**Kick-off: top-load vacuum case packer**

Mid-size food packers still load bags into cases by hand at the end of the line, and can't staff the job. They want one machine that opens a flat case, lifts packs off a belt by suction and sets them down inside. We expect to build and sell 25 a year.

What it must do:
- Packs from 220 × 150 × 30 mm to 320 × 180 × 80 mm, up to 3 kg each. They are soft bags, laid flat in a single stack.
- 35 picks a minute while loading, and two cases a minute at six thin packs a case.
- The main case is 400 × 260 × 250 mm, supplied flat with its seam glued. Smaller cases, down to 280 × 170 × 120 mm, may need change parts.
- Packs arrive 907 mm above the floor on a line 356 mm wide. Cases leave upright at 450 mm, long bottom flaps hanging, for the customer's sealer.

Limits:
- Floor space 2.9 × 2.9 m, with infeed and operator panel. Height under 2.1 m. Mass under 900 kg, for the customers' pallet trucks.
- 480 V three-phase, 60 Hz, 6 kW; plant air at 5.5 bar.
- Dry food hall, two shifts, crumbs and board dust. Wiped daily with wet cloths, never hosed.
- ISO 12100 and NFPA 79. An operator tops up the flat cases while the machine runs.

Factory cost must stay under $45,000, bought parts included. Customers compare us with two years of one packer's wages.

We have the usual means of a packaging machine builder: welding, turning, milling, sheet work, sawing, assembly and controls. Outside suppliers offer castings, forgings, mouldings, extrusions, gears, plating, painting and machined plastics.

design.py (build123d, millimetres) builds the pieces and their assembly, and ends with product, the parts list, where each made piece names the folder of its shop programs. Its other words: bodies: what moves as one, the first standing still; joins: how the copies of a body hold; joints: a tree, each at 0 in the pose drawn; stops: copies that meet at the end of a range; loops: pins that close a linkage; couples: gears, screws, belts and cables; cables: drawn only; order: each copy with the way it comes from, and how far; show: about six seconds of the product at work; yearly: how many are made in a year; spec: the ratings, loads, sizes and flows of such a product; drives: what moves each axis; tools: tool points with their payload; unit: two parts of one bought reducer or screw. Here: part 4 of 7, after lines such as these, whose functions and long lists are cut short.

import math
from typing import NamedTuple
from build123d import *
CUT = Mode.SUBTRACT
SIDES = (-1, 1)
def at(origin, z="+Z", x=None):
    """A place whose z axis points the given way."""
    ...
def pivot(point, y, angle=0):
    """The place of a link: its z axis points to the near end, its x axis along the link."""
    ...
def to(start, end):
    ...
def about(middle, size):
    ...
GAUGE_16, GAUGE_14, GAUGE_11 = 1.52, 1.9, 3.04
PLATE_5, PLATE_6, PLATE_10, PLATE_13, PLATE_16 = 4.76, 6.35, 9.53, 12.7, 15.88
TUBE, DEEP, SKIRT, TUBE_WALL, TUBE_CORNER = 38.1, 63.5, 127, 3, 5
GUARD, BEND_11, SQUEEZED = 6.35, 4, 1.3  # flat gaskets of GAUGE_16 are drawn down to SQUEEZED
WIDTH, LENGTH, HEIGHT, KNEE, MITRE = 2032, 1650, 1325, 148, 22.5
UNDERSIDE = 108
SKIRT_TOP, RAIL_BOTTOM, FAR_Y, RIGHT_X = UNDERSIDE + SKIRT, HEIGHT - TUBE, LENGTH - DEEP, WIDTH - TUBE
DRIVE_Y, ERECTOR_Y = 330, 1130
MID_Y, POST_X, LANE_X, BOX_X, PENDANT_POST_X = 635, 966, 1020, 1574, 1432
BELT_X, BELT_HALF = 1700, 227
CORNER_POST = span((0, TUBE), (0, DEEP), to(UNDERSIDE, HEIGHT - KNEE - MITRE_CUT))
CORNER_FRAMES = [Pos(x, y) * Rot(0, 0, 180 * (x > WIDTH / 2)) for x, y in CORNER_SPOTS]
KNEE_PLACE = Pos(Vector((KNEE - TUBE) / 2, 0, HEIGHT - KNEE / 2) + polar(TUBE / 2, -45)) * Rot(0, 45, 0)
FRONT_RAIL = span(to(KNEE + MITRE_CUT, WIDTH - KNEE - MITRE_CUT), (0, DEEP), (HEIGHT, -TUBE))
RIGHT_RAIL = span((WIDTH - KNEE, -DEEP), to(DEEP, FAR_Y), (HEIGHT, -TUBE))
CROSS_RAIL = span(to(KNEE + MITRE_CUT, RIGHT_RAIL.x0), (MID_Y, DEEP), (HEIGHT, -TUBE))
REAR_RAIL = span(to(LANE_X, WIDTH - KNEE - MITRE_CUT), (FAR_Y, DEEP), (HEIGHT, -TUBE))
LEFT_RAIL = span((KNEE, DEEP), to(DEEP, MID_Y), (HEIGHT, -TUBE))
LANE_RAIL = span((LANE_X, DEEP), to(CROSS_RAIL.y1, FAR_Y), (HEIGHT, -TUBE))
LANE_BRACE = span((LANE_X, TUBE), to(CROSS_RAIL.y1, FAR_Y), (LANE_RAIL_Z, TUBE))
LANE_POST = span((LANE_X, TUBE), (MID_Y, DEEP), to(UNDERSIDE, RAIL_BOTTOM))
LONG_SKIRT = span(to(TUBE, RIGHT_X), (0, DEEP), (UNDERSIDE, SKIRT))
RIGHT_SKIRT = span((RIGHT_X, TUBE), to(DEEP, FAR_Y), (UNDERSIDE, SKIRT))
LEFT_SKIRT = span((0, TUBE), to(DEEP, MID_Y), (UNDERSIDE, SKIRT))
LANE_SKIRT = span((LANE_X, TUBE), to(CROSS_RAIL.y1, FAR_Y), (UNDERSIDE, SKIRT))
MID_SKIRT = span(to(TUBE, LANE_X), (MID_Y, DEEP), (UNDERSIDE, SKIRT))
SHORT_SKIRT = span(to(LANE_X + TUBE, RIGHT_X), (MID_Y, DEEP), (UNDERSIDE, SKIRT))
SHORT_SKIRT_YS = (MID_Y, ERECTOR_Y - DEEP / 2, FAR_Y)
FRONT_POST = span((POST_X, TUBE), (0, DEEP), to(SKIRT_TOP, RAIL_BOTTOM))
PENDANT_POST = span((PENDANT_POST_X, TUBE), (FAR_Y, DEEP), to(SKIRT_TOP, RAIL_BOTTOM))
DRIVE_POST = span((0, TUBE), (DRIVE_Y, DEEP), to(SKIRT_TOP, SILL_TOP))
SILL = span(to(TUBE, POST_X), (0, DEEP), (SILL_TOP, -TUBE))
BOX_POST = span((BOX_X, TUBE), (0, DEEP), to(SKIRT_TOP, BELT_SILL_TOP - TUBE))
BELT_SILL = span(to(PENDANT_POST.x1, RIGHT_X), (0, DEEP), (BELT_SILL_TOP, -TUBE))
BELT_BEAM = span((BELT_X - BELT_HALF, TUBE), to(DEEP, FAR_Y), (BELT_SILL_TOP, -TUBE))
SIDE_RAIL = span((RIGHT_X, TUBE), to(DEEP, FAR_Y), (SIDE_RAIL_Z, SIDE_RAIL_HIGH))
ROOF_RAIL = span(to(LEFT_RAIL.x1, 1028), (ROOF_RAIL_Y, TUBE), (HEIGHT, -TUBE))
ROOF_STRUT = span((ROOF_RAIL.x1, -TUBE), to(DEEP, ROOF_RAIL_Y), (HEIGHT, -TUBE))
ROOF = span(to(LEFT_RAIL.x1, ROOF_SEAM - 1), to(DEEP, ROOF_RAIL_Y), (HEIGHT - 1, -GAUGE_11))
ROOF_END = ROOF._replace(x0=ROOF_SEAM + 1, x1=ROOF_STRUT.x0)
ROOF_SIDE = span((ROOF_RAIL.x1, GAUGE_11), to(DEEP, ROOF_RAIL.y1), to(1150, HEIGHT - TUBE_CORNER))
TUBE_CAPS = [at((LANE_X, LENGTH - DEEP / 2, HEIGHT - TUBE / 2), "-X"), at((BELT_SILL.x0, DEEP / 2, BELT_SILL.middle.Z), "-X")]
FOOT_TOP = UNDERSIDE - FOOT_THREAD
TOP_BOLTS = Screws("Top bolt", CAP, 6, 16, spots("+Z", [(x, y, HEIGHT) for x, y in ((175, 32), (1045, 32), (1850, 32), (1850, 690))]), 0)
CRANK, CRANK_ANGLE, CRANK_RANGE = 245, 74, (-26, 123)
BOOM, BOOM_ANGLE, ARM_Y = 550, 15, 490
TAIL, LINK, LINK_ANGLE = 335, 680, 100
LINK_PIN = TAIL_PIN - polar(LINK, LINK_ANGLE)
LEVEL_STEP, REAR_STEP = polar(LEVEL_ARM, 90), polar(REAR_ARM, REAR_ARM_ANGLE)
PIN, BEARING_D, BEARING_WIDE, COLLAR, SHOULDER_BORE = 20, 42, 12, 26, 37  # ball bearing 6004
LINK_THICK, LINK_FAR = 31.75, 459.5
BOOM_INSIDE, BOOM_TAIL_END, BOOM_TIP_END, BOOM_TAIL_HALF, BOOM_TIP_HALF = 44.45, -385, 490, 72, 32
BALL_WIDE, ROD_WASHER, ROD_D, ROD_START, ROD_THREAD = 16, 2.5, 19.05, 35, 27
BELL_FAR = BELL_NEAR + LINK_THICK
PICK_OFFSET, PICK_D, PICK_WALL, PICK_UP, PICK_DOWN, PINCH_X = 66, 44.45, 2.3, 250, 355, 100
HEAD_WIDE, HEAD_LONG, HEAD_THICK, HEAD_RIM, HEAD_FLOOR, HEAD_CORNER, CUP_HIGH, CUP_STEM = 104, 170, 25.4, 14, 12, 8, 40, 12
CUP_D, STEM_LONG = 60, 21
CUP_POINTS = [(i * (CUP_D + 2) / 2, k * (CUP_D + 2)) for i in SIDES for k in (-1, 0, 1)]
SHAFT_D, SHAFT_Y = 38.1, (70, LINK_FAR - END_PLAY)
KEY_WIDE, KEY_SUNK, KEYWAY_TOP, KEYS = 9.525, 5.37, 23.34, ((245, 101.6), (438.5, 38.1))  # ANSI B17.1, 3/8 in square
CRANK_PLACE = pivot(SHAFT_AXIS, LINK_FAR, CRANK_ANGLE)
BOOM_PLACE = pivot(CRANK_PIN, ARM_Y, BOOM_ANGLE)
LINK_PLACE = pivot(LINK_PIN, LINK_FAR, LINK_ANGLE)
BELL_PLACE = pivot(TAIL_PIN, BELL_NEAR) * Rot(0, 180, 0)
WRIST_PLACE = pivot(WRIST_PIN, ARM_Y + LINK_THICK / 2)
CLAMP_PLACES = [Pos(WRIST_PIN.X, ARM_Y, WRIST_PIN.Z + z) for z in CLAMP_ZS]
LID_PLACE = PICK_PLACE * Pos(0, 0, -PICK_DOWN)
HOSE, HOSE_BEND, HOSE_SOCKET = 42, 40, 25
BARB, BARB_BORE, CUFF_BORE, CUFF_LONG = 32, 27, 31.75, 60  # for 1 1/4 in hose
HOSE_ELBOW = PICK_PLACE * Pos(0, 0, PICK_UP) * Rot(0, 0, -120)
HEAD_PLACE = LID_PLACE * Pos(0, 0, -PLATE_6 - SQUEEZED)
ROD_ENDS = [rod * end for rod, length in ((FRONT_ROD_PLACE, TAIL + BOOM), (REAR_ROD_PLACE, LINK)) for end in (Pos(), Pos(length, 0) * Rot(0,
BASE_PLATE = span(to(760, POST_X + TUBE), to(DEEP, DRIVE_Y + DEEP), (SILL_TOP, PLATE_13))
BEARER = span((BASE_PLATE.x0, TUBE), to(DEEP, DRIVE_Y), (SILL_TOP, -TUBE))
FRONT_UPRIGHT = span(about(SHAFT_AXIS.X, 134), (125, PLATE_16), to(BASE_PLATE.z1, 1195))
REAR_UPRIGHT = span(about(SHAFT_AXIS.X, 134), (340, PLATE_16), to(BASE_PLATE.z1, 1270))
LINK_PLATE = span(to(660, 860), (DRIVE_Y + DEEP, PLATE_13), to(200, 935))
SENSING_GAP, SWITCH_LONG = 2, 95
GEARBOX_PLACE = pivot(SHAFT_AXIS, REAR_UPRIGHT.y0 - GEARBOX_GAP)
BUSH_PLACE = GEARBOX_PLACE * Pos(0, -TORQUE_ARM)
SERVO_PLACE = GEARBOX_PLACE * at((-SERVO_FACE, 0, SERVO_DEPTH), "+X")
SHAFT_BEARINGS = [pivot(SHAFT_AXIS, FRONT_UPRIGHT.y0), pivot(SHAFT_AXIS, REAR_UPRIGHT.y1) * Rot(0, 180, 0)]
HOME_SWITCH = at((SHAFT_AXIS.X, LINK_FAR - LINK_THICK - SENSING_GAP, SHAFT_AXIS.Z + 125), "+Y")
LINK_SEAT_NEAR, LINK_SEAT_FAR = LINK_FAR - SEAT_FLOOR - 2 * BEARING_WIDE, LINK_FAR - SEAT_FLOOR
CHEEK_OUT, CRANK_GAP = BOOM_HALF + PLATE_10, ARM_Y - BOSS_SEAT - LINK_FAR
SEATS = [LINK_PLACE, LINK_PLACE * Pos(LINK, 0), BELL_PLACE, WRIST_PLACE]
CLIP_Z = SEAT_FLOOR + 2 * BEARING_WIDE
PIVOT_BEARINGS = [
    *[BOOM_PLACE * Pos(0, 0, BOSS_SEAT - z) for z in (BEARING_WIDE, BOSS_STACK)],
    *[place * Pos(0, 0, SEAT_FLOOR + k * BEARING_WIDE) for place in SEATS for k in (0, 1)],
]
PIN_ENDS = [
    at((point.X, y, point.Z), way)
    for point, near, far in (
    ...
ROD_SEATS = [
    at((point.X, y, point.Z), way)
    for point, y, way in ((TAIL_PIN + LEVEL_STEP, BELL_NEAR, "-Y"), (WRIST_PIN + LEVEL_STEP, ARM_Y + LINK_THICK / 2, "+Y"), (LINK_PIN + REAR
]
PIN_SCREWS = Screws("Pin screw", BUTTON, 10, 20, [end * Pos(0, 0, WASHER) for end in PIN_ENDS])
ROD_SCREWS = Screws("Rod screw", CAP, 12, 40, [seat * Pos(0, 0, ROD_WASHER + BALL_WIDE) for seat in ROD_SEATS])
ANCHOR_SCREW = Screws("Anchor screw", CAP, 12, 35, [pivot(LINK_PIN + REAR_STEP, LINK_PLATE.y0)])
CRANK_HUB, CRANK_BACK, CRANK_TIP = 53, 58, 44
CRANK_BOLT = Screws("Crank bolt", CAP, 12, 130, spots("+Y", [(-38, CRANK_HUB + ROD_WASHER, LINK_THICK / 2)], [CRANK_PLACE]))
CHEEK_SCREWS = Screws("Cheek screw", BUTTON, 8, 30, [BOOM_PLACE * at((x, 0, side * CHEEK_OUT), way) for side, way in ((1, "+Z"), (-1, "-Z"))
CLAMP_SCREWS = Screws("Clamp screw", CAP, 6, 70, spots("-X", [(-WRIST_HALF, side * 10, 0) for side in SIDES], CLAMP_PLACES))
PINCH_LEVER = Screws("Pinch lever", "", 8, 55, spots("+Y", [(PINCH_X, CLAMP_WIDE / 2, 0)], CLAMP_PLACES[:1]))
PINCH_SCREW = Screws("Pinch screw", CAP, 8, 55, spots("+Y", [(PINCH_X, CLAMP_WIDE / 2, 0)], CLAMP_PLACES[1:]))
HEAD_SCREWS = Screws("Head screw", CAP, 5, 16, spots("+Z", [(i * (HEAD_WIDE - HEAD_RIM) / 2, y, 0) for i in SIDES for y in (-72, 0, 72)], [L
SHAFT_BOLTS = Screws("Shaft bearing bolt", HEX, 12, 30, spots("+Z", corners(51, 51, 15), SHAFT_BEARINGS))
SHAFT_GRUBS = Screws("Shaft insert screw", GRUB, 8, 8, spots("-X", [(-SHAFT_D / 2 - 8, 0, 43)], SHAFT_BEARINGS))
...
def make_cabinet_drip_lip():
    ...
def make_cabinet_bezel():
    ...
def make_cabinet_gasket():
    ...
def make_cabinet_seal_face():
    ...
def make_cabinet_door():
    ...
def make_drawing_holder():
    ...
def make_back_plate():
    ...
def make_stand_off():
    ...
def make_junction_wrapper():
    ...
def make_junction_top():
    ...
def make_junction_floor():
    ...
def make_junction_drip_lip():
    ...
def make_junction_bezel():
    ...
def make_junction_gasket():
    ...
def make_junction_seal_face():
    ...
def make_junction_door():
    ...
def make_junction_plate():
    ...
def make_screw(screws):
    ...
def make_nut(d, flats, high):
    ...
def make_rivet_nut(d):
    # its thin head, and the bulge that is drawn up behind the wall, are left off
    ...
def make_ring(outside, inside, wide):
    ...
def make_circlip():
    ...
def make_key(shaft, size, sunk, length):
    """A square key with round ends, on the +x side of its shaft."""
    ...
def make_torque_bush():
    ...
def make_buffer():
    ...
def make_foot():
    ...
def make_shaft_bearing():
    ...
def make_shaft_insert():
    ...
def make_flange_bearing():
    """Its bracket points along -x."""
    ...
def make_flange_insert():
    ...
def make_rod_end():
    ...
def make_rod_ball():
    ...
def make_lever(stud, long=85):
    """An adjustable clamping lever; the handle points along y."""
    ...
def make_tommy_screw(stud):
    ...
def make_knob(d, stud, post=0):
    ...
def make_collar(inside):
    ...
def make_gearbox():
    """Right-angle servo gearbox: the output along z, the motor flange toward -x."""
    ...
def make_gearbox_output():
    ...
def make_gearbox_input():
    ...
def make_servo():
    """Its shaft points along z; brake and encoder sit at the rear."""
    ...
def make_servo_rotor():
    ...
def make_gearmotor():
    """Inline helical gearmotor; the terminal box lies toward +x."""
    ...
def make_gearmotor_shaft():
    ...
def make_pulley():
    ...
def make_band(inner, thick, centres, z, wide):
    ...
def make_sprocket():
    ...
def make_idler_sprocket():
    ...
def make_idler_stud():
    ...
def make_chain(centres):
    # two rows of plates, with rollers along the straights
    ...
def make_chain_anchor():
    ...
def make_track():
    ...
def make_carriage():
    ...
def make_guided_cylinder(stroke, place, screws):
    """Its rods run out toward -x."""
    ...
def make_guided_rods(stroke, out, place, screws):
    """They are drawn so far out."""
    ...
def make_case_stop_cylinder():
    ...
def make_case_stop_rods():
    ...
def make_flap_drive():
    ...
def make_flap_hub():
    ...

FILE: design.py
# ---------------------------------------------------------------- bought: vacuum and air


def make_blower():
    """Side-channel blower: impeller housing from x = 0, motor toward -x, silencers beneath, relief valve behind."""
    axis, r = at((0, 0, BLOWER_AXIS), "+X"), BLOWER_D / 2
    with BuildPart() as blower:
        revolved((0, -10), (r - 30, -10), (r - 8, 4), (r, 24), (r, 52), (r + 4, 52), (r + 4, 64), (r - 2, 64), (r - 6, 92), (r - 20, 110), (r - 34, 114), (r - 42, 108), (r - 50, 88), (48, 88), (44, 118), (0, 120), place=axis)
        with Locations(axis * Pos(0, 0, 100)), PolarLocations(76, 20):
            Box(68, 5, 26)
        with Locations(axis * Pos(0, 0, 55)), PolarLocations(r + 2, 6, 30):
            Cylinder(10, 44)
        revolved((0, 0), (66, 0), (66, -140), (75, -140), (75, -268), (66, -290), (0, -290), place=axis)
        with Locations(axis * Pos(0, 0, -72)), PolarLocations(70, 28):
            Box(14, 3.5, 130)
        block((-125, 95), about(0, 105), (BLOWER_AXIS + 60, 72), r=10)
        block((-129, 103), about(0, 113), (BLOWER_AXIS + 118, 14), r=12)
        for side in SIDES:
            revolved((0, SILENCER_END), (46, SILENCER_END), (55, SILENCER_END + 12), (55, 0), (58, 0), (58, 50), (44, 78), (0, 84), place=at((0, side * SILENCER_Y, SILENCER_Z), "+X"))
        block((-150, 230), about(0, 310), (0, 8), r=12)
        block((-150, 220), about(0, 150), (0, 40))
        boss(40, 150, (20, SILENCER_Y, SILENCER_Z + 30), "+Y")
        revolved((0, -40), (60, -40), (60, 52), (52, 62), (0, 64), place=at((0, 210, 125), "+X"))
        boss(20, 30, (40, 232, 178))
        bore(HOSE, 20, (SILENCER_END, -SILENCER_Y, SILENCER_Z), "+X")
        bore(34, 200, (SILENCER_END, -SILENCER_Y, SILENCER_Z), "+X")
        cleared(blower, BLOWER_PLACE, BLOWER_BOLTS)
    return blower.part


def make_inlet_riser():
    """Nipple, two elbows and a hose barb."""
    top = Pos(-RISER_OUT, 0, RISER_UP) * Rot(0, 0, RISER_TURN)
    with BuildPart() as pipe:
        for d, barb, mode in ((HOSE, BARB, Mode.ADD), (32, BARB_BORE, CUT)):
            boss(d, RISER_OUT + 20, (20, 0, 0), "-X", mode)
            boss(d, RISER_UP, (-RISER_OUT, 0, 0), mode=mode)
            with Locations(top):
                boss(barb, RISER_BARB, way="-X", mode=mode)
            for z in (0, RISER_UP):
                with Locations((-RISER_OUT, 0, z)):
                    Cylinder(d / 2 + 5, d + 12, mode=mode)
    return pipe.part


def make_hose_elbow():
    """Its spigot enters the pick tube; the hose is bonded into its socket, which points along x."""
    spigot = PICK_D - 2 * PICK_WALL - 0.1
    with BuildPart() as elbow:
        with BuildLine(Plane.XZ) as path:
            RadiusArc((0, 0), (HOSE_BEND, HOSE_BEND), HOSE_BEND)
        with BuildSketch() as ring:
            Circle(PICK_D / 2)
            Circle(17, mode=CUT)
        sweep(ring.sketch, path.line)
        revolved((17, 0), (spigot / 2, 0), (spigot / 2, -30), (17, -30))
        revolved((17, 0), (HOSE / 2 + 3, 0), (HOSE / 2 + 3, HOSE_SOCKET + 3), (HOSE / 2, HOSE_SOCKET + 3), (HOSE / 2, 3), (17, 3), place=at((HOSE_BEND, 0, HOSE_BEND), "+X"))
    return elbow.part


def make_hose_clamp():
    with BuildPart() as clamp:
        add(make_ring(HOSE + 12, HOSE, 14))
        block((HOSE / 2 + 3, 12), about(0, 22), (0, 14))
    return clamp.part


def make_stand_box(place):
    with BuildPart() as box:
        block(about(0, 96), (0, 62), (0, 115), r=6, along=Axis.Y)
        block(about(0, 100), (62, 16), (-2, 119), r=8, along=Axis.Y)
        boss(14, 8, (0, 34, 115))
        boss(20, 10, (0, 34, 0), "-Z")
        tapped(box, place, BOX_SCREWS)
    return box.part


def make_air_regulator():
    with BuildPart() as unit:
        block(about(0, 72), (0, -68), about(0, 52), r=10)
        revolved((0, 48), (16, 48), (18, 26), (30, 26), (30, -130), (24, -160), (8, -172), (0, -172), place=Pos(0, -36))
        boss(52, 26, (-24, -68, -34), "-Y")
        boss(14, 30, (-24, -44, -34), "-Y")
        tapped(unit, AIR_UNITS[0], AIR_SCREWS)
    return unit.part


def make_air_lubricator():
    with BuildPart() as unit:
        block(about(0, 84), (0, -80), about(0, 66), r=18)
        revolved((0, 0), (36, 0), (36, -50), (31, -56), (26, -140), (28, -142), (28, -185), (20, -197), (7, -200), (7, -225), (0, -225), place=Pos(0, -42))
        boss(28, 6, (42, -42, 0), "+X")
        tapped(unit, AIR_UNITS[1], AIR_SCREWS)
    return unit.part


def make_manifold():
    with BuildPart() as base:
        block(about(0, 120), about(0, 92), (0, 30), r=3)
        for x in (-30, 0, 30):
            boss(16, 5, (x, -46, 15), "-Y")
        boss(22, 6, (60, -20, 15), "+X")
        cleared(base, MANIFOLD_PLACE, MANIFOLD_SCREWS)
    return base.part


def make_valves():
    with BuildPart() as valves:
        block(about(0, 88), about(0, 70), (30, 6))
        with GridLocations(VALVE_PITCH, 0, VALVES, 1):
            with Locations((0, 0, 36)):
                Box(VALVE_PITCH - 1.5, 88, 34, align=ON_FLOOR)
    return valves.part


def make_vacuum_filter():
    axis = at((0, 0, PIPE_Z - ROOF.z0), "+X")
    with BuildPart() as can:
        revolved((0, -135), (50, -135), (58, -125), (58, 70), (62, 70), (62, 86), (50, 100), (BARB / 2, 106), (BARB / 2, FILTER_INLET), (0, FILTER_INLET), place=axis)
        block(about(0, 170), about(0, 30), (0, -26))
        boss(BARB, FILTER_OUTLET, (FILTER_OUTLET_X, 0, PIPE_Z - ROOF.z0), "-Z")
        tapped(can, FILTER_PLACE, FILTER_SCREWS)
    return can.part


VALVE_INLET, VALVE_STUB = -265, 100


def make_vacuum_valve():
    """Air-operated three-way valve: it vents the head while the blower runs on."""
    z = PIPE_Z - HEIGHT
    with BuildPart() as valve:
        block(about(0, 100), about(0, 70), (0, -14), r=10)
        boss(58, -z + 28, way="-Z")
        boss(HOSE, VALVE_STUB - CUFF_LONG)
        boss(BARB, VALVE_STUB)
        boss(HOSE, -VALVE_INLET - CUFF_LONG, (0, 0, z), "-X")
        boss(BARB, -VALVE_INLET, (0, 0, z), "-X")
        block(about(-165, 76), about(0, 76), about(z, 70), r=8)
        boss(64, 85, (-165, 0, z - 35), "-Z")
        bore(BARB_BORE, VALVE_STUB - z + 16, (0, 0, z - 16))
        bore(BARB_BORE, -VALVE_INLET, (0, 0, z), "-X")
        tapped(valve, VALVE_PLACE, VALVE_SCREWS)
    return valve.part


def make_suction_cup():
    """Bellows cup on a hollow M12 stem that points along z."""
    r = CUP_D / 2
    with BuildPart() as cup:
        revolved((3.5, STEM_LONG), (6, STEM_LONG), (6, 0), (12, 0), (12, -10), (r - 2, -17), (r - 11, -23), (r - 2, -29), (r - 11, -33), (r, -CUP_HIGH), (r - 3, -CUP_HIGH), (r - 15, -33), (3.5, -12))
    return cup.part


def make_ejector():
    with BuildPart() as ejector:
        hexagon(19, 0, 14)
        boss(18, EJECTOR_LONG)
        bore(CUP_STEM, 11)
        bore(7, EJECTOR_LONG)
    return ejector.part


# ---------------------------------------------------------------- bought: guards and controls


def make_fixed_leaf():
    with BuildPart() as leaf:
        block(to(KNUCKLE + 0.5, LEAF), (-KNUCKLE, LEAF_THICK), about(0, HINGE_LONG))
        boss(3, HINGE_LONG, (0, 0, -HINGE_LONG / 2))
        knuckles(1, range(0, 9, 2))
        cleared(leaf, HINGES[0], LEAF_SCREWS)
    return leaf.part


def make_moving_leaf():
    with BuildPart() as leaf:
        block(to(-LEAF, -KNUCKLE - 0.5), (-KNUCKLE, LEAF_THICK), about(0, HINGE_LONG))
        knuckles(-1, range(1, 9, 2))
        hole(3.1, Pos(), HINGE_LONG)
        cleared(leaf, LEAVES[0], HINGE_SCREWS)
    return leaf.part


def knuckles(side, ks):
    step = HINGE_LONG / 9
    for k in ks:
        z = k * step - HINGE_LONG / 2 + 0.1
        boss(2 * KNUCKLE, step - 0.2, (0, 0, z))
        block((0, side * 6), (-KNUCKLE, LEAF_THICK), (z, step - 0.2))


def make_handle(place, holes, wide, high):
    with BuildPart() as handle:
        block(about(0, 2 * holes + wide), about(0, wide), to(-20, high), r=16, along=Axis.Y)
        block(about(0, 2 * holes - wide), about(0, wide), to(-20, high - wide / 2), CUT, 8, Axis.Y)
        block(about(0, 200), about(0, 30), (0, -30), CUT)
        tapped(handle, place, HANDLE_SCREWS)
    return handle.part


def make_door_switch():
    with BuildPart() as switch:
        block((0, -19), about(0, 70), (0, 25), r=2)
        cleared(switch, DOOR_SWITCHES[0], SWITCH_SCREWS)
    return switch.part


def make_door_magnet():
    with BuildPart() as magnet:
        block((0, GUARD), about(0, 60), to(6, 25), r=2, along=Axis.X)
    return magnet.part


def make_flat_sensor():
    """It looks through the wall that it lies on."""
    with BuildPart() as sensor:
        block(about(0, 2 * SENSOR_HOLES + 14), about(0, 20), (0, SENSOR_THICK), r=3)
        bore(SENSOR_WINDOW - 2, 1)
        cleared(sensor, CASE_SENSOR, SENSOR_SCREWS)
    return sensor.part


def make_lamp():
    with BuildPart() as lamp:
        revolved((0, -16), (5.5, -16), (5.5, 0), (21, 0), (21, 22), (19, 22), (18, 80), (12, 90), (0, 92))
        tapped(lamp, LAMP, LAMP_SCREWS)
    return lamp.part


def make_stop_box():
    with BuildPart() as box:
        block(about(0, 72), about(0, 66), (0, -80), r=6, along=Axis.Y)
        block(about(0, 104), about(6, 22), (0, -4))
        cleared(box, STOP_BOXES[0], STOP_SCREWS)
    return box.part


def make_mushroom(body=0):
    with BuildPart() as button:
        revolved((0, 0), (15, 0), (15, 14), (10, 14), (10, 22), (20, 22), (20, 30), (14, 36), (0, 37))
        if body:
            boss(22, body, way="-Z")
    return button.part


def make_push_button():
    with BuildPart() as button:
        revolved((0, -40), (11, -40), (11, 0), (15, 0), (14, 11), (11, 11), (11, 13), (0, 13))
    return button.part


def make_touch_panel():
    with BuildPart() as panel:
        block(about(0, 216), about(0, 150), (0, 9), r=6)
        block(about(0, 160), about(0, 100), (8, 1), CUT)
        block(about(0, 191), about(0, 129), (0, -45))
        tapped(panel, TOUCH_PANEL, TOUCH_SCREWS)
    return panel.part


def make_photo_eye():
    with BuildPart() as eye:
        block(about(0, 34), to(-28, 15), (0, -32), r=4)
        boss(EYE_NOSE, 14)
    return eye.part


def make_din_rail():
    with BuildPart() as rail:
        block(about(0, RAIL_LONG), about(0, 27), (0, 7.5))
        block(about(0, RAIL_LONG), about(0, 35), (6.5, 1))
        block(about(0, RAIL_LONG), about(0, 25), (1, 7), CUT)
        cleared(rail, DIN_RAILS[0], RAIL_SCREWS)
    return rail.part


def make_device(wide, high, deep, shaft=0, poles=3):
    """Control gear that clips on a 35 mm top-hat rail (EN 60715), with its terminals above and below."""
    with BuildPart() as device:
        block(about(0, wide), about(0, high), to(2, 0.7 * deep))
        block(about(0, wide), about(0, 0.55 * high), to(2, deep), r=2)
        block(about(0, wide), about(0, 35), to(2, 7.5), CUT)
        for side in SIDES:
            block(about(0, wide), (side * 17.5, -side * 0.6), to(5, 6.5))
            block(about(0, wide), (side * 19, side * 2), (2, 20), CUT)
            block(about(0, wide), (side * 17.5, -side * 1), (7.5, 14.5), CUT)
        with Locations((0, 0, 0.7 * deep)), GridLocations(wide / poles, 0.78 * high, poles, 2):
            Cylinder(min(3.5, wide / poles / 3), 6, mode=CUT)
        if shaft:
            block(about(0, 6), about(0, 6), to(deep, shaft))
    return device.part


def make_mounted_device(place, wide, high, deep, fins=0):
    with BuildPart() as device:
        block(about(0, wide), about(0, high), (0, deep), r=4)
        block(about(0, wide + 44), about(0, 50), (0, 4))
        block(about(0, wide / 2), about(0, 0.7 * high), (deep, 8), r=2)
        for k in range(fins):
            block((-wide / 2, 22), about(0, high), (12 + 12 * k, 6), CUT)
        cleared(device, place, DEVICE_SCREWS)
    return device.part


def make_duct():
    with BuildPart() as duct:
        block(about(0, 780), about(0, 36), (0, 50))
        block(about(0, 780), about(0, 32), (2, 50), CUT)
        with Locations((0, 0, 32)), GridLocations(40, 0, 19, 1):
            Box(12, 40, 40, mode=CUT)
        cleared(duct, DUCTS[0], DUCT_SCREWS)
    return duct.part


def make_vent(deep):
    """A filter grille that snaps into a square cut-out; with a fan behind it, it is deeper."""
    with BuildPart() as vent:
        block(about(0, 148), about(0, 148), (0, 6), r=6)
        block(about(0, FAN_HOLE - 0.4), about(0, FAN_HOLE - 0.4), (0, -deep))
        block(about(0, FAN_HOLE + 1.2), about(0, 30), (-GAUGE_14, -2))
        bore(FAN_HOLE - 8, deep, way="-Z")
        with GridLocations(0, 14, 1, 8):
            Box(110, 7, 12, mode=CUT)
    return vent.part


def make_disconnect_handle():
    with BuildPart() as handle:
        block(about(0, 72), about(0, 72), (0, 14), r=8)
        boss(52, 10, (0, 0, 14))
        block(about(0, 16), about(0, 66), (24, 20), r=6)
        bore(28, 10)
        tapped(handle, DISCONNECT_HANDLE, DISCONNECT_SCREWS)
    return handle.part


def make_latch():
    with BuildPart() as latch:
        revolved((6.05, -20), (11, -20), (11, 0), (14, 0), (13, 4), (8.05, 4), (8.05, -4), (6.05, -4))
    return latch.part


def make_latch_spindle():
    with BuildPart() as spindle:
        revolved((0, 3.6), (8, 3.6), (8, -3.9), (6, -3.9), (6, -20.1), (9, -20.1), (9, TONGUE_Z), (0, TONGUE_Z))
        block(about(0, 8), about(0, 8), (TONGUE_Z, 0.5 - TONGUE_THICK))
        block(about(0, 16), about(0, 2), (1, 3), CUT)
        tapped(spindle, LATCHES[0], TONGUE_SCREWS)
    return spindle.part


def make_latch_tongue():
    """It points along -x, behind the bezel; ramps on both its edges draw the door onto the gasket."""
    with BuildPart() as tongue:
        with BuildSketch(Plane.YZ.offset(9)):
            Polygon(*[(side * y, TONGUE_Z - z) for side in SIDES for y, z in ((3, 0), (9, 2.5), (9, TONGUE_THICK))[::-side]], align=None)
        extrude(amount=-TONGUE - 9)
        block(about(0, 18), about(0, 18), (TONGUE_Z, -TONGUE_THICK))
        block(about(0, 8.1), about(0, 8.1), (TONGUE_Z, -TONGUE_THICK), CUT)
    return tongue.part


def make_grommet(d=GROMMET_HOLE, thick=GAUGE_14):
    # the split insert that seals and grips each cable is left off
    r = d / 2
    with BuildPart() as grommet:
        revolved((r - 3, 3), (r + 3, 3), (r + 3, 0), (r, 0), (r, -thick), (r + 1.2, -thick), (r - 1, -thick - 4), (r - 3, -thick - 4))
    return grommet.part


def make_elbow():
    """Support-arm elbow: one socket points down, the other along x."""
    with BuildPart() as elbow:
        with BuildLine(Plane.XZ) as path:
            FilletPolyline((0, -ELBOW - 45), (0, 0), (ELBOW + 45, 0), radius=45)
        for d, mode in ((64, Mode.ADD), (38, CUT)):
            with BuildSketch(Plane.XY.offset(-ELBOW - 45)) as ring:
                Circle(d / 2)
            sweep(ring.sketch, path.line, mode=mode)
        bore(MAST_D, 50, (0, 0, -ELBOW), "-Z")
        bore(MAST_D, 50, (ELBOW, 0, 0), "+X")
        for point in ((0, 0, -ELBOW - 25), (ELBOW + 25, 0, 0)):
            bore(ARM_GRUBS.d, 40, point, "+Y")
    return elbow.part


def make_coupling():
    with BuildPart() as coupling:
        revolved((15, 6), (25, 6), (25, 0), (40, 0), (40, 16), (33, 22), (33, 36), (37, 40), (37, COUPLING_HIGH), (MAST_D / 2, COUPLING_HIGH), (MAST_D / 2, COUPLING_HIGH / 2), (15, COUPLING_HIGH / 2))
        with Locations(Pos(0, -30, 26) * Rot(0, 0, -40) * Rot(0, 78, 0)):
            Cylinder(5, 95, align=ON_FLOOR)
        bore(ARM_GRUBS.d, 40, (0, 0, COUPLING_HIGH - 22), "+Y")
        tapped(coupling, PENDANT_PLACE, COUPLING_SCREWS)
    return coupling.part


def make_tee_clamp():
    with BuildPart() as tee:
        Cylinder(33, 70)
        boss(56, 85, way="-X")
        block((20, 24), about(0, 24), about(0, 50), r=4)
        hole(LEG_D, Pos(), 70)
        bore(BRACE_D, 60, (-30, 0, 0), "-X")
    return tee.part


# ---------------------------------------------------------------- assembly


def copies(piece, places):
    return [place * piece for place in places]


def driven(screws):
    return copies(make_screw(screws), screws.spots)


def rivet_nuts(d):
    return copies(make_rivet_nut(d), [spot * Pos(0, 0, -screws.grip) for screws in RIVETED if screws.d == d for spot in screws.spots])


def shifted(room, x=(0,), y=(0,)):
    return [Pos(dx, dy) * room for dx in x for dy in y]


ALONG_X = Rot(0, 90, 0)
OVER = Rot(180, 0, 0)
HOSE_BARBS = [
    RISER_PIPE * Pos(-RISER_OUT, 0, RISER_UP) * Rot(0, 0, RISER_TURN) * at((-RISER_BARB, 0, 0), "-X"),
    VALVE_PLACE * Pos(0, 0, VALVE_STUB), VALVE_PLACE * at((VALVE_INLET, 0, PIPE_Z - HEIGHT), "-X"),
    FILTER_PLACE * at((FILTER_INLET, 0, PIPE_Z - ROOF.z0), "+X"), FILTER_PLACE * at((FILTER_OUTLET_X, 0, PIPE_Z - ROOF.z0 - FILTER_OUTLET), "-Z"),
]
CLAMPED_BARBS = ((0, 24), (1, 55), (1, 22), (2, 24), (3, 24), (4, 24))
HOSE_CLAMPS = [HOSE_BARBS[k] * Pos(0, 0, -back) for k, back in CLAMPED_BARBS]
DRIVE_PIECES = [kit * Pos(0, 0, PULLEY_Z + 11.5) * Rot(0, 0, -90) for kit in DRIVE_KITS]
MAGAZINE_SHIFT = (0, MAGAZINE_STEP)
CRANK_WASHERS = [CRANK_BOLT.spots[0] * Pos(0, 0, -ROD_WASHER), CRANK_BOLT.spots[0] * Pos(0, 0, -ROD_WASHER - 2 * CRANK_HUB) * OVER]
PINCH_WASHERS = [spot * Pos(0, 0, -GUARD_WASHER) * face for face in (Pos(), Pos(0, 0, -MAST_BLOCK.size[1]) * OVER) for spot in MAST_PINCH.spots]
M8_NUTS = [
    *[spot * Pos(0, 0, -GAUGE_11 - FLANGE_THICK) * OVER for spot in ROLLER_BOLTS.spots],
    *[bearing * at((JACK_LUG.x0, 0, JACK_Z), "-X") for bearing in JACKED],
    *[washer * Pos(0, 0, GUARD_WASHER) for washer in PINCH_WASHERS[2:]],
]
STAND_OFFS = [*[spot * Pos(0, 0, -GAUGE_11 - STANDOFF_HIGH) for spot in PLATE_SCREWS.spots], *EARTH_BOSSES, *[spot * Pos(0, 0, -GAUGE_16 - STANDOFF_HIGH) for spot in CHAIN_GUARD_SCREWS.spots]]

if __name__ == "__main__":
    assembly = Compound(children=[
        *copies(make_long_skirt(), shifted(LONG_SKIRT.lengthwise, y=(0, DRIVE_Y))),  # Long skirt
        *copies(make_short_skirt(), shifted(SHORT_SKIRT.lengthwise, y=[y - MID_Y for y in SHORT_SKIRT_YS])),  # Short skirt
        RIGHT_SKIRT.lengthwise * make_right_skirt(),  # Right skirt-1
        LEFT_SKIRT.lengthwise * make_left_skirt(),  # Left skirt-1
        LANE_SKIRT.lengthwise * make_lane_skirt(),  # Lane skirt-1
        MID_SKIRT.lengthwise * make_mid_skirt(),  # Mid skirt-1
        *copies(make_corner_post(), [frame * Pos(0, 0, CORNER_POST.middle.Z) for frame in CORNER_FRAMES[:2]]),  # Corner post
        CORNER_FRAMES[2] * Pos(0, 0, CORNER_POST.middle.Z) * make_near_door_post(),  # Near door post-1
        CORNER_FRAMES[3] * Pos(0, 0, CORNER_POST.middle.Z) * make_far_door_post(),  # Far door post-1
        *copies(make_knee(), [frame * KNEE_PLACE for frame in CORNER_FRAMES]),  # Knee

        LANE_POST.lengthwise * make_lane_post(),  # Lane post-1
        Pos(0, FAR_Y - MID_Y) * LANE_POST.lengthwise * make_rear_door_post(),  # Rear door post-1
        FRONT_POST.lengthwise * make_front_post(),  # Front post-1
        PENDANT_POST.lengthwise * make_pendant_post(),  # Pendant post-1
        *copies(make_drive_post(), shifted(DRIVE_POST.lengthwise, x=(0, POST_X))),  # Drive post
        BOX_POST.lengthwise * make_box_post(),  # Box post-1
        *copies(make_sill(), shifted(SILL.lengthwise, y=(0, DRIVE_Y))),  # Sill
        BELT_SILL.lengthwise * make_front_belt_sill(),  # Front belt sill-1
        Pos(0, FAR_Y) * BELT_SILL.lengthwise * make_rear_belt_sill(),  # Rear belt sill-1
        *copies(make_belt_beam(), shifted(BELT_BEAM.lengthwise, x=(0, 2 * BELT_HALF - TUBE))),  # Belt beam
        SIDE_RAIL.lengthwise * make_side_rail(),  # Side rail-1
        LANE_BRACE.lengthwise * make_lane_brace(),  # Lane brace-1
        FRONT_RAIL.lengthwise * make_front_rail(),  # Front rail-1
        CROSS_RAIL.lengthwise * make_cross_rail(),  # Cross rail-1
        REAR_RAIL.lengthwise * make_rear_rail(),  # Rear rail-1
        RIGHT_RAIL.lengthwise * make_right_rail(),  # Right rail-1
        LEFT_RAIL.lengthwise * make_left_rail(),  # Left rail-1
        LANE_RAIL.lengthwise * make_lane_rail(),  # Lane rail-1
        ROOF_RAIL.lengthwise * make_roof_rail(),  # Roof rail-1
        ROOF_STRUT.lengthwise * make_roof_strut(),  # Roof strut-1
        *copies(make_tube_cap(), TUBE_CAPS),  # Tube cap
        *copies(make_foot_plate(), FOOT_PLATES),  # Foot plate
        *copies(make_foot(), [Pos(0, 0, -FOOT_TOP) * place for place in FOOT_PLATES + FOOT_PLUGS]),  # Foot
        *rivet_nuts(4),  # M4 rivet nut
        *rivet_nuts(5),  # M5 rivet nut
        *rivet_nuts(6),  # M6 rivet nut
        *rivet_nuts(8),  # M8 rivet nut
        *driven(TOP_BOLTS),  # Top bolt
        ROOF.place * make_roof(),  # Roof-1
        ROOF_END.place * make_roof_end(),  # Roof end-1
        ROOF_SIDE.place * make_roof_side(),  # Roof side-1
        *copies(make_stand_leg(), shifted(STAND_LEG.lengthwise, STAND_XS, STAND_YS)),  # Stand leg
        STAND_PLATE.place * make_stand_plate(),  # Stand plate-1
        BOX_BRACKET.place * make_box_bracket(),  # Box bracket-1
        AIR_BRACKET.place * make_air_bracket(),  # Air bracket-1
        STUB_PLATE.place * make_stub_plate(),  # Stub plate-1
        LAMP_TAB.place * make_lamp_tab(),  # Lamp tab-1
        LAMP * make_lamp(),  # Warning lamp-1
        *driven(LAMP_SCREWS),  # Lamp screw
        *copies(make_cable_tray(), [Pos(x, TRAY.middle.Y, TRAY.z0) for x in TRAY_XS]),  # Cable tray
        at((TUBE_DUCT.middle.X, TUBE_DUCT.y0, TUBE_DUCT.middle.Z), "+Y") * make_tube_duct(),  # Tube duct-1

        *copies(make_bearer(), shifted(BEARER.lengthwise, x=(0, POST_X - BEARER.x0))),  # Bearer
        BASE_PLATE.place * make_base_plate(),  # Base plate-1
        FRONT_UPRIGHT.place * make_front_upright(),  # Front upright-1
        REAR_UPRIGHT.place * make_rear_upright(),  # Rear upright-1
        LINK_PLATE.place * make_link_plate(),  # Link plate-1
        GEARBOX_PLACE * make_gearbox(),  # Gearbox-1
        GEARBOX_PLACE * Rot(0, 0, CRANK_ANGLE) * make_gearbox_output(),  # Gearbox output-1
        SERVO_PLACE * make_gearbox_input(),  # Gearbox input-1
        *driven(GEARBOX_SCREWS),  # Gearbox screw
        GEARBOX_PLACE * make_torque_arm(),  # Torque arm-1
        BUSH_PLACE * make_torque_bush(),  # Torque arm bush-1
        *driven(TORQUE_SCREW),  # Torque arm screw
        BUSH_PLACE * Pos(0, 0, 1) * make_nut(12, 18, 10.8),  # Torque arm nut-1
        SERVO_PLACE * make_servo(),  # Servo-1
        SERVO_PLACE * make_servo_rotor(),  # Servo rotor-1
        *driven(SERVO_SCREWS),  # Servo screw
        *driven(SERVO_GRUB),  # Servo hub screw
        CRANK_PLACE * make_crank_shaft(),  # Crank shaft-1
        CRANK_PLACE * Pos(0, 0, LINK_FAR - KEYS[0][0]) * make_key(SHAFT_D, KEY_WIDE, KEY_SUNK, KEYS[0][1]),  # Gearbox key-1
        CRANK_PLACE * Pos(0, 0, LINK_FAR - KEYS[1][0]) * make_key(SHAFT_D, KEY_WIDE, KEY_SUNK, KEYS[1][1]),  # Crank key-1
        *copies(make_shaft_bearing(), SHAFT_BEARINGS),  # Shaft bearing
        *copies(make_shaft_insert(), SHAFT_BEARINGS),  # Shaft insert
        *driven(SHAFT_GRUBS),  # Shaft insert screw
        *driven(SHAFT_BOLTS),  # Shaft bearing bolt
        *copies(round_bar(EYE_NOSE, SWITCH_LONG), [switch * OVER for switch in (HOME_SWITCH, *PUSHER_SWITCHES)]),  # Home switch
        *copies(make_nut(EYE_NOSE, 24, 4), [pivot(HOME_SWITCH.position, REAR_UPRIGHT.y1) * OVER, *[at((SWITCH_TAB.x0, y, PUSHER_FOOT.middle.Z), "-X") for y in PUSHER_SWITCH_YS]]),  # Home switch nut
        CRANK_PLACE * make_crank(),  # Crank-1
        *driven(CRANK_BOLT),  # Crank bolt
        *copies(make_ring(24, 13, ROD_WASHER), CRANK_WASHERS),  # Crank washer
        CRANK_WASHERS[1] * Pos(0, 0, ROD_WASHER) * make_nut(12, 18, 10.8),  # Crank nut-1
        CRANK_PLACE * Pos(CRANK, 0) * make_crank_pin(),  # Crank pin-1
        CRANK_PLACE * Pos(CRANK, 0, -CRANK_GAP) * make_crank_spacer(),  # Crank spacer-1
        *copies(make_boom_half(), [BOOM_PLACE, BOOM_PLACE * OVER]),  # Boom half
        BOOM_PLACE * Pos(BOOM_TAIL_END, 0) * make_boom_cap(),  # Boom cap-1
        BOOM_PLACE * make_boom_boss(),  # Boom boss-1
        BOOM_PLACE * Pos(-TAIL, 0) * make_tail_boss(),  # Tail boss-1
        BOOM_PLACE * make_boom_plug(),  # Boom plug-1
        *copies(make_cheek(), [BOOM_PLACE, BOOM_PLACE * OVER]),  # Cheek
        *driven(CHEEK_SCREWS),  # Cheek screw
        *copies(make_ring(BEARING_D, 27.1, BEARING_WIDE), PIVOT_BEARINGS),  # Bearing outer
        *copies(make_ring(27, PIN, BEARING_WIDE), PIVOT_BEARINGS),  # Bearing inner
        PIVOT_BEARINGS[1] * Pos(0, 0, BEARING_WIDE) * make_inner_spacer(),  # Inner spacer-1
        PIVOT_BEARINGS[1] * Pos(0, 0, BEARING_WIDE) * make_outer_spacer(),  # Outer spacer-1
        *copies(make_circlip(), [PIVOT_BEARINGS[1] * OVER, *[seat * Pos(0, 0, CLIP_Z) for seat in SEATS]]),  # Circlip
        LINK_PLACE * make_control_link(),  # Control link-1
        pivot(LINK_PIN, LINK_PLATE.y1) * make_link_pin(),  # Link pin-1
        pivot(LINK_PIN, LINK_SEAT_NEAR) * make_link_spacer(),  # Link spacer-1
        BOOM_PLACE * Pos(-TAIL, 0) * make_tail_pin(),  # Tail pin-1
        BELL_PLACE * make_bell_crank(),  # Bell crank-1
        WRIST_PLACE * make_wrist(),  # Wrist-1
        BOOM_PLACE * Pos(BOOM, 0) * make_wrist_pin(),  # Wrist pin-1
        *copies(make_wrist_spacer(), [BOOM_PLACE * turn * Pos(BOOM, 0, BEARING_WIDE) for turn in (Pos(), OVER)]),  # Wrist spacer
        *copies(make_cap_washer(), PIN_ENDS),  # Cap washer
        *driven(PIN_SCREWS),  # Pin screw
        pivot(LINK_PIN + REAR_STEP, BELL_FAR) * make_rod_anchor(),  # Rod anchor-1
        *driven(ANCHOR_SCREW),  # Anchor screw
        ROD_ENDS[0] * Pos(ROD_START, 0) * ALONG_X * make_front_rod(),  # Front rod-1
        ROD_ENDS[2] * Pos(ROD_START, 0) * ALONG_X * make_rear_rod(),  # Rear rod-1
        *copies(make_rod_end(), ROD_ENDS),  # Rod end
        *copies(make_rod_ball(), ROD_ENDS),  # Rod ball
        *copies(make_nut(12, 18, 6), [end * Pos(ROD_START - 6, 0) * ALONG_X for end in ROD_ENDS]),  # Rod nut
        *copies(make_ring(24, 13, ROD_WASHER), ROD_SEATS),  # Rod washer
        *driven(ROD_SCREWS),  # Rod screw
        CLAMP_PLACES[0] * make_tube_clamp(),  # Tube clamp-1
        CLAMP_PLACES[1] * make_tube_clamp(),  # Lower clamp-1
        *driven(CLAMP_SCREWS),  # Clamp screw
        PINCH_LEVER.spots[0] * make_tommy_screw(PINCH_LEVER.length),  # Pinch lever-1
        *driven(PINCH_SCREW),  # Pinch screw
        LID_PLACE * make_pick_tube(),  # Pick tube-1
        COLLARS[0] * make_collar(PICK_D),  # Hose collar-1
        HOSE_ELBOW * make_hose_elbow(),  # Hose elbow-1
        LID_PLACE * make_head_lid(),  # Head lid-1
        LID_PLACE * Pos(0, 0, -PLATE_6) * make_head_gasket(),  # Head gasket-1
        HEAD_PLACE * make_vacuum_head(),  # Vacuum head-1
        *driven(HEAD_SCREWS),  # Head screw
        *copies(make_suction_cup(), [*[HEAD_PLACE * Pos(x, y, -HEAD_THICK) for x, y in CUP_POINTS], *ERECTOR_CUPS]),  # Suction cup

        *copies(make_belt_side(), BELT_SIDES),  # Belt side
        *copies(make_jack_lug(), [bearing * JACK_LUG.place for bearing in JACKED]),  # Jack lug
        *driven(JACK_SCREWS),  # Jack screw
        *copies(make_belt_bed(), CONVEYORS),  # Belt bed
        *driven(BED_SCREWS),  # Bed screw
        *driven(HOLD_BOLTS),  # Hold-down bolt
        *driven(SILL_BOLTS),  # Sill bolt
        *driven(RISER_BOLTS),  # Riser bolt
        *copies(make_roller_shell(), ROLLERS),  # Roller shell
        *copies(make_roller_end(), [roller * turn * Pos(0, 0, ROLLER_LONG / 2 - ROLLER_SEAT_DEEP) for roller in ROLLERS for turn in (Pos(), OVER)]),  # Roller end
        *copies(make_drive_axle(), ROLLERS[::2]),  # Drive axle
        *copies(make_idler_axle(), ROLLERS[1::2]),  # Idler axle
        *copies(make_flange_bearing(), ROLLER_BEARINGS + MAGAZINE_BEARINGS),  # Flange bearing
        *copies(make_flange_insert(), ROLLER_BEARINGS + MAGAZINE_BEARINGS),  # Flange insert
        *driven(INSERT_GRUBS),  # Insert screw
        *driven(ROLLER_BOLTS),  # Roller bearing bolt
        *copies(make_nut(8, 13, 6.8), M8_NUTS),  # M8 nut
        ROLLERS[1] * make_band(ROLLER_D / 2, BELT_THICK, 2 * ROLLER_Y, -BELT_WIDE / 2, BELT_WIDE),  # Pick belt-1
        ROLLERS[2] * make_band(ROLLER_D / 2, BELT_THICK, 2 * ROLLER_Y, -BELT_WIDE / 2, BELT_WIDE),  # Infeed belt-1
        TRANSFER_PLACE * make_transfer_plate(),  # Transfer plate-1
        *driven(TRANSFER_SCREWS),  # Transfer screw
        TAIL_GUARD_PLACE * make_tail_guard(),  # Tail guard-1
        TWIN_KIT * make_twin_motor_plate(),  # Twin motor plate-1
        DRIVE_KITS[2] * make_motor_plate(),  # Motor plate-1
        *copies(make_gearmotor(), MOTORS),  # Gearmotor
        *copies(make_gearmotor_shaft(), MOTOR_SHAFTS),  # Gearmotor shaft
        *driven(MOTOR_SCREWS),  # Motor screw
        *copies(make_pulley(), PULLEYS),  # Pulley
        *copies(make_key(AXLE, HUB_KEY, HUB_KEY_SUNK, HUB_KEY_LONG), [place * Rot(0, 0, 90) for place in HUB_KEYS]),  # Hub key
        *copies(make_band(PULLEY_D / 2, 3, MOTOR_DROP, 0, 15), DRIVE_PIECES),  # Toothed belt
        *driven(HUB_SCREWS),  # Hub screw
        *copies(make_cover_post(), COVER_POSTS),  # Cover post
        TWIN_COVER_PLACE * make_twin_cover(),  # Twin cover-1
        DRIVE_COVER_PLACE * make_drive_cover(),  # Drive cover-1
        DRIVE_KITS[2] * COVER_FLOOR.place * make_cover_floor(),  # Cover floor-1
        *driven(COVER_SCREWS),  # Cover screw
        *copies(make_eye_tab(), shifted(EYE_TAB.place, y=EYE_YS[:2])),  # Eye tab
        EYE_STRIP.place * make_eye_strip(),  # Eye strip-1
        *copies(make_photo_eye(), EYES),  # Photo eye
        *copies(make_nut(EYE_NOSE, 24, 6), [eye * Pos(0, 0, PLATE_6) for eye in EYES]),  # Eye nut
        LEG_BAR.place * make_leg_bar(),  # Leg bar-1
        *copies(make_infeed_leg(), [frame * Pos(LEG_X, 0, UNDERSIDE) for frame in LEG_FRAMES]),  # Infeed leg
        *copies(make_foot_plug(), FOOT_PLUGS),  # Foot plug
        LEG_FRAMES[0] * at((30 - LEG_X, 0, BRACE_Z), "+X") * make_leg_brace(),  # Leg brace-1
        *copies(make_tee_clamp(), [frame * Pos(LEG_X, 0, BRACE_Z) for frame in LEG_FRAMES]),  # Tee clamp
        *copies(make_riser_block(), RISER_PLACES),  # Riser block
        *driven(RISER_SCREWS),  # Riser screw
        *copies(make_knob(GUIDE_KNOBS.d, GUIDE_KNOBS.length, 75), GUIDE_KNOBS.spots),  # Rail post

        LANE_BEAM.lengthwise * make_lane_beam(),  # Lane beam-1
        LANE_END.place * make_lane_end(),  # Lane end-1
        FRONT_SKID_POST.lengthwise * make_front_skid_post(),  # Front skid post-1
        *copies(make_skid_post(), shifted(SKID_POST.lengthwise, y=SKID_POST_YS[1:])),  # Skid post
        SPINE.lengthwise * make_skid_spine(),  # Skid spine-1
        SKID.place * make_skid_plate(),  # Skid plate-1
        TRACK_PLACE * make_track(),  # Track-1
        *driven(TRACK_SCREWS),  # Track screw
        *copies(make_carriage(), CARRIAGES),  # Carriage
        PUSHER_FOOT.place * make_pusher_foot(),  # Pusher foot-1
        PADDLE_PLACE * make_pusher_paddle(),  # Pusher paddle-1
        *copies(make_tucker(), shifted(TUCKER.place, x=TUCKER_XS)),  # Tucker
        CHAIN_LUG.place * make_chain_lug(),  # Chain lug-1
        *copies(make_switch_tab(), shifted(SWITCH_TAB.place, y=PUSHER_SWITCH_YS)),  # Switch tab
        BUFFER_TAB.place * make_buffer_tab(),  # Buffer tab-1
        *copies(make_buffer(), BUFFERS),  # Buffer
        *driven(PUSHER_SCREWS),  # Pusher screw
        CHAIN_CLAMP * make_chain_anchor(),  # Chain anchor-1
        *driven(ANCHOR_SCREWS),  # Chain anchor screw
        LANE_MOTOR_BRACKET.place * make_lane_motor_bracket(),  # Lane motor bracket-1
        LANE_IDLER_BRACKET.place * make_lane_idler_bracket(),  # Lane idler bracket-1
        NIP_GUARD_PLACE * make_nip_guard(),  # Nip guard-1
        *driven(NIP_GUARD_SCREWS),  # Nip guard screw
        *copies(make_sprocket(), SPROCKETS),  # Sprocket
        LANE_IDLER * make_idler_stud(),  # Idler stud-1
        LANE_IDLER * Pos(0, 0, IDLER_REACH) * make_idler_sprocket(),  # Idler sprocket-1
        IDLER_SCREW.spots[0] * Pos(0, 0, -ROD_WASHER) * make_ring(24, 13, ROD_WASHER),  # Idler washer-1
        *driven(IDLER_SCREW),  # Idler screw
        LANE_IDLER * Pos(0, 0, IDLER_REACH) * make_chain(CHAIN_CENTRES),  # Case chain-1

        *copies(make_guide_post(), GUIDE_POSTS),  # Guide post
        *copies(make_guide_bar(), GUIDE_BARS),  # Guide bar
        *copies(make_guide_rod(), [frame * at((GUIDE_HALF + PLATE_5, 0, 0), "+X") for frame in GUIDE_FRAMES]),  # Guide rod
        *copies(make_knob(GUIDE_SCREWS.d, GUIDE_SCREWS.length), GUIDE_SCREWS.spots),  # Guide knob
        CASE_SENSOR * make_flat_sensor(),  # Case sensor-1
        *copies(make_flat_sensor(), BLANK_SENSORS),  # Blank sensor
        *driven(SENSOR_SCREWS),  # Sensor screw
        *copies(make_hanger(), shifted(HANGER.place, x=HANGER_XS)),  # Hanger
        TIE_BAR.place * make_tie_bar(),  # Tie bar-1
        *copies(make_slider(), shifted(SLIDER.place, x=HANGER_XS)),  # Slider
        *copies(make_carrier_spacer(), shifted(CARRIER_SPACER.place, x=HANGER_XS)),  # Carrier spacer
        FLAP_CARRIER.place * make_flap_carrier(),  # Flap carrier-1
        *driven(SLIDER_SCREWS),  # Slider screw
        *copies(make_lever(SLIDER_LEVERS.length, 65), SLIDER_LEVERS.spots),  # Slider lever
        *copies(make_flap_drive(), [*FLAP_DRIVES, WING_DRIVE]),  # Flap drive
        *copies(make_flap_hub(), [*FLAP_DRIVES, WING_DRIVE]),  # Flap hub
        *driven(FLAP_GRUBS),  # Flap hub screw
        *driven(FLAP_SCREWS),  # Flap drive screw
        *copies(make_flap_shaft(), FLAP_DRIVES),  # Flap shaft
        *copies(make_flap_door(), FLAP_DRIVES),  # Flap door
        *copies(make_erector_post(), shifted(ERECTOR_POST.lengthwise, x=ERECTOR_POST_XS)),  # Erector post
        ERECTOR_SHELF.place * make_erector_shelf(),  # Erector shelf-1
        ERECTOR_PLACE * make_guided_cylinder(ERECTOR_STROKE, ERECTOR_PLACE, ERECTOR_SCREWS),  # Erector cylinder-1
        ERECTOR_PLACE * make_guided_rods(ERECTOR_STROKE, ERECTOR_STROKE - ERECTOR_OUT, ERECTOR_PLACE, SUCTION_SCREWS),  # Erector rods-1
        *driven(ERECTOR_SCREWS),  # Erector screw
        SUCTION_PLATE.place * make_suction_plate(),  # Suction plate-1
        *driven(SUCTION_SCREWS),  # Suction plate screw
        *copies(make_ejector(), EJECTORS),  # Ejector
        Pos(WING_DRIVE.position) * make_wing_bracket(),  # Wing bracket-1
        *driven(WING_SCREWS),  # Wing bracket screw
        WING_DRIVE * make_wing_shaft(),  # Wing shaft-1
        WING_DRIVE * make_wing(),  # Wing-1
        FOLDER_POST.lengthwise * make_folder_post(),  # Folder post-1
        FOLDER_SHELF.place * make_folder_shelf(),  # Folder shelf-1
        FOLDER_PLACE * make_guided_cylinder(FOLDER_STROKE, FOLDER_PLACE, FOLDER_SCREWS),  # Folder cylinder-1
        FOLDER_PLACE * make_guided_rods(FOLDER_STROKE, 0, FOLDER_PLACE, FOLDER_PLATE_SCREWS),  # Folder rods-1
        *driven(FOLDER_SCREWS),  # Folder screw
        FOLDER_PLACE * make_folder_plate(),  # Folder plate-1
        *driven(FOLDER_PLATE_SCREWS),  # Folder plate screw
        CASE_STOP_PAD.place * make_case_stop_pad(),  # Case stop pad-1
        CASE_STOP_PLACE * make_case_stop_cylinder(),  # Case stop cylinder-1
        CASE_STOP_PLACE * make_case_stop_rods(),  # Case stop rods-1
        *driven(CASE_STOP_SCREWS),  # Case stop screw
        CASE_STOP_PLACE * make_case_stop_plate(),  # Case stop plate-1
        *driven(CASE_STOP_PLATE_SCREWS),  # Case stop plate screw

        *copies(make_magazine_beam(), shifted(MAGAZINE_BEAM.lengthwise, y=MAGAZINE_SHIFT)),  # Magazine beam
        *copies(make_magazine_leg(), shifted(MAGAZINE_LEG.lengthwise, MAGAZINE_LEG_XS, MAGAZINE_SHIFT)),  # Magazine leg
        *copies(make_magazine_tie(), shifted(MAGAZINE_TIE.place, y=MAGAZINE_SHIFT)),  # Magazine tie
        *driven(TIE_SCREWS),  # Magazine tie screw
        MAGAZINE_DECK.place * make_magazine_deck(),  # Magazine deck-1
        MAGAZINE_SIDE.place * make_magazine_side(),  # Magazine side-1
        *copies(make_side_rod(), [at((x, MAGAZINE_SIDE.y1, GUIDE_Z), "+Y") for x in SIDE_ROD_XS]),  # Side rod
        CHAIN_GUARD_PLACE * make_chain_guard(),  # Chain guard-1
        *driven(CHAIN_GUARD_SCREWS),  # Chain guard screw
        MAGAZINE_AXES[0] * Pos(0, 0, -MAGAZINE_SHAFT) * make_magazine_drive_shaft(),  # Magazine drive shaft-1
        MAGAZINE_AXES[1] * Pos(0, 0, -MAGAZINE_SHAFT) * make_magazine_idler_shaft(),  # Magazine idler shaft-1
        *driven(MAGAZINE_BOLTS),  # Magazine bearing bolt
        *copies(make_chain(MAGAZINE_CENTRES), SPROCKETS[:3]),  # Magazine chain
        FOLLOWER_PLACE * make_blank_follower(),  # Blank follower-1

        BLOWER_PLACE * make_blower(),  # Blower-1
        *driven(BLOWER_BOLTS),  # Blower bolt
        RISER_PIPE * make_inlet_riser(),  # Inlet riser-1
        *copies(make_ring(HOSE, CUFF_BORE, CUFF_LONG), [barb * OVER for barb in HOSE_BARBS]),  # Hose cuff
        *copies(make_hose_clamp(), HOSE_CLAMPS),  # Hose clamp
        STAND_BOXES[0] * make_stand_box(STAND_BOXES[0]),  # Blower isolator-1
        STAND_BOXES[1] * make_stand_box(STAND_BOXES[1]),  # Vacuum switch-1
        *driven(BOX_SCREWS),  # Stand box screw
        AIR_UNITS[0] * make_air_regulator(),  # Air regulator-1
        AIR_UNITS[1] * make_air_lubricator(),  # Air lubricator-1
        *driven(AIR_SCREWS),  # Air unit screw
        MANIFOLD_PLACE * make_manifold(),  # Manifold-1
        MANIFOLD_PLACE * make_valves(),  # Solenoid valves-1
        *driven(MANIFOLD_SCREWS),  # Manifold screw
        FILTER_PLACE * make_vacuum_filter(),  # Vacuum filter-1
        *driven(FILTER_SCREWS),  # Filter screw
        VALVE_PLACE * make_vacuum_valve(),  # Vacuum valve-1
        *driven(VALVE_SCREWS),  # Valve screw

        body_of(CABINET_BAY).place * make_cabinet_wrapper(),  # Cabinet wrapper-1
        end_of(CABINET_BAY, True).place * make_cabinet_top(),  # Cabinet top-1
        end_of(CABINET_BAY, False).place * make_cabinet_floor(),  # Cabinet floor-1
        bezel_of(CABINET_BAY).place * make_cabinet_bezel(),  # Cabinet bezel-1
        CABINET_LIP.place * make_cabinet_drip_lip(),  # Cabinet drip lip-1
        gasket_of(CABINET_DOOR).place * make_cabinet_gasket(),  # Cabinet gasket-1
        CABINET_DOOR.place * make_cabinet_door(),  # Cabinet door-1
        seal_face_of(CABINET_DOOR).place * make_cabinet_seal_face(),  # Cabinet seal face-1
        FAN * make_vent(55),  # Filter fan-1
        AIR_OUTLET * make_vent(22),  # Outlet filter-1
        POCKET.place * make_drawing_holder(),  # Drawing holder-1
        *driven(POCKET_SCREWS),  # Holder screw
        *copies(make_nut(6, 10, 5.2), [spot * Pos(0, 0, -GAUGE_14 - GAUGE_11) * OVER for spot in POCKET_SCREWS.spots]),  # Holder nut
        DISCONNECT_HANDLE * make_disconnect_handle(),  # Disconnect handle-1
        *driven(DISCONNECT_SCREWS),  # Disconnect screw
        body_of(JUNCTION_BAY).place * make_junction_wrapper(),  # Junction wrapper-1
        end_of(JUNCTION_BAY, True).place * make_junction_top(),  # Junction top-1
        end_of(JUNCTION_BAY, False).place * make_junction_floor(),  # Junction floor-1
        bezel_of(JUNCTION_BAY).place * make_junction_bezel(),  # Junction bezel-1
        JUNCTION_LIP.place * make_junction_drip_lip(),  # Junction drip lip-1
        gasket_of(JUNCTION_DOOR).place * make_junction_gasket(),  # Junction gasket-1
        JUNCTION_DOOR.place * make_junction_door(),  # Junction door-1
        seal_face_of(JUNCTION_DOOR).place * make_junction_seal_face(),  # Junction seal face-1
        *copies(make_stand_off(), STAND_OFFS),  # Stand-off
        BACK_PLATE.place * make_back_plate(),  # Back plate-1
        JUNCTION_PLATE.place * make_junction_plate(),  # Junction plate-1
        *driven(PLATE_SCREWS),  # Back plate screw
        *copies(make_din_rail(), DIN_RAILS),  # Top-hat rail
        *driven(RAIL_SCREWS),  # Rail screw
        *copies(make_duct(), DUCTS),  # Wire duct
        *driven(DUCT_SCREWS),  # Duct screw
        DISCONNECT * make_device(*DISCONNECT_SIZE, BACK_PLATE.y0 - CABINET_DOOR.y0 + 6),  # Disconnect-1
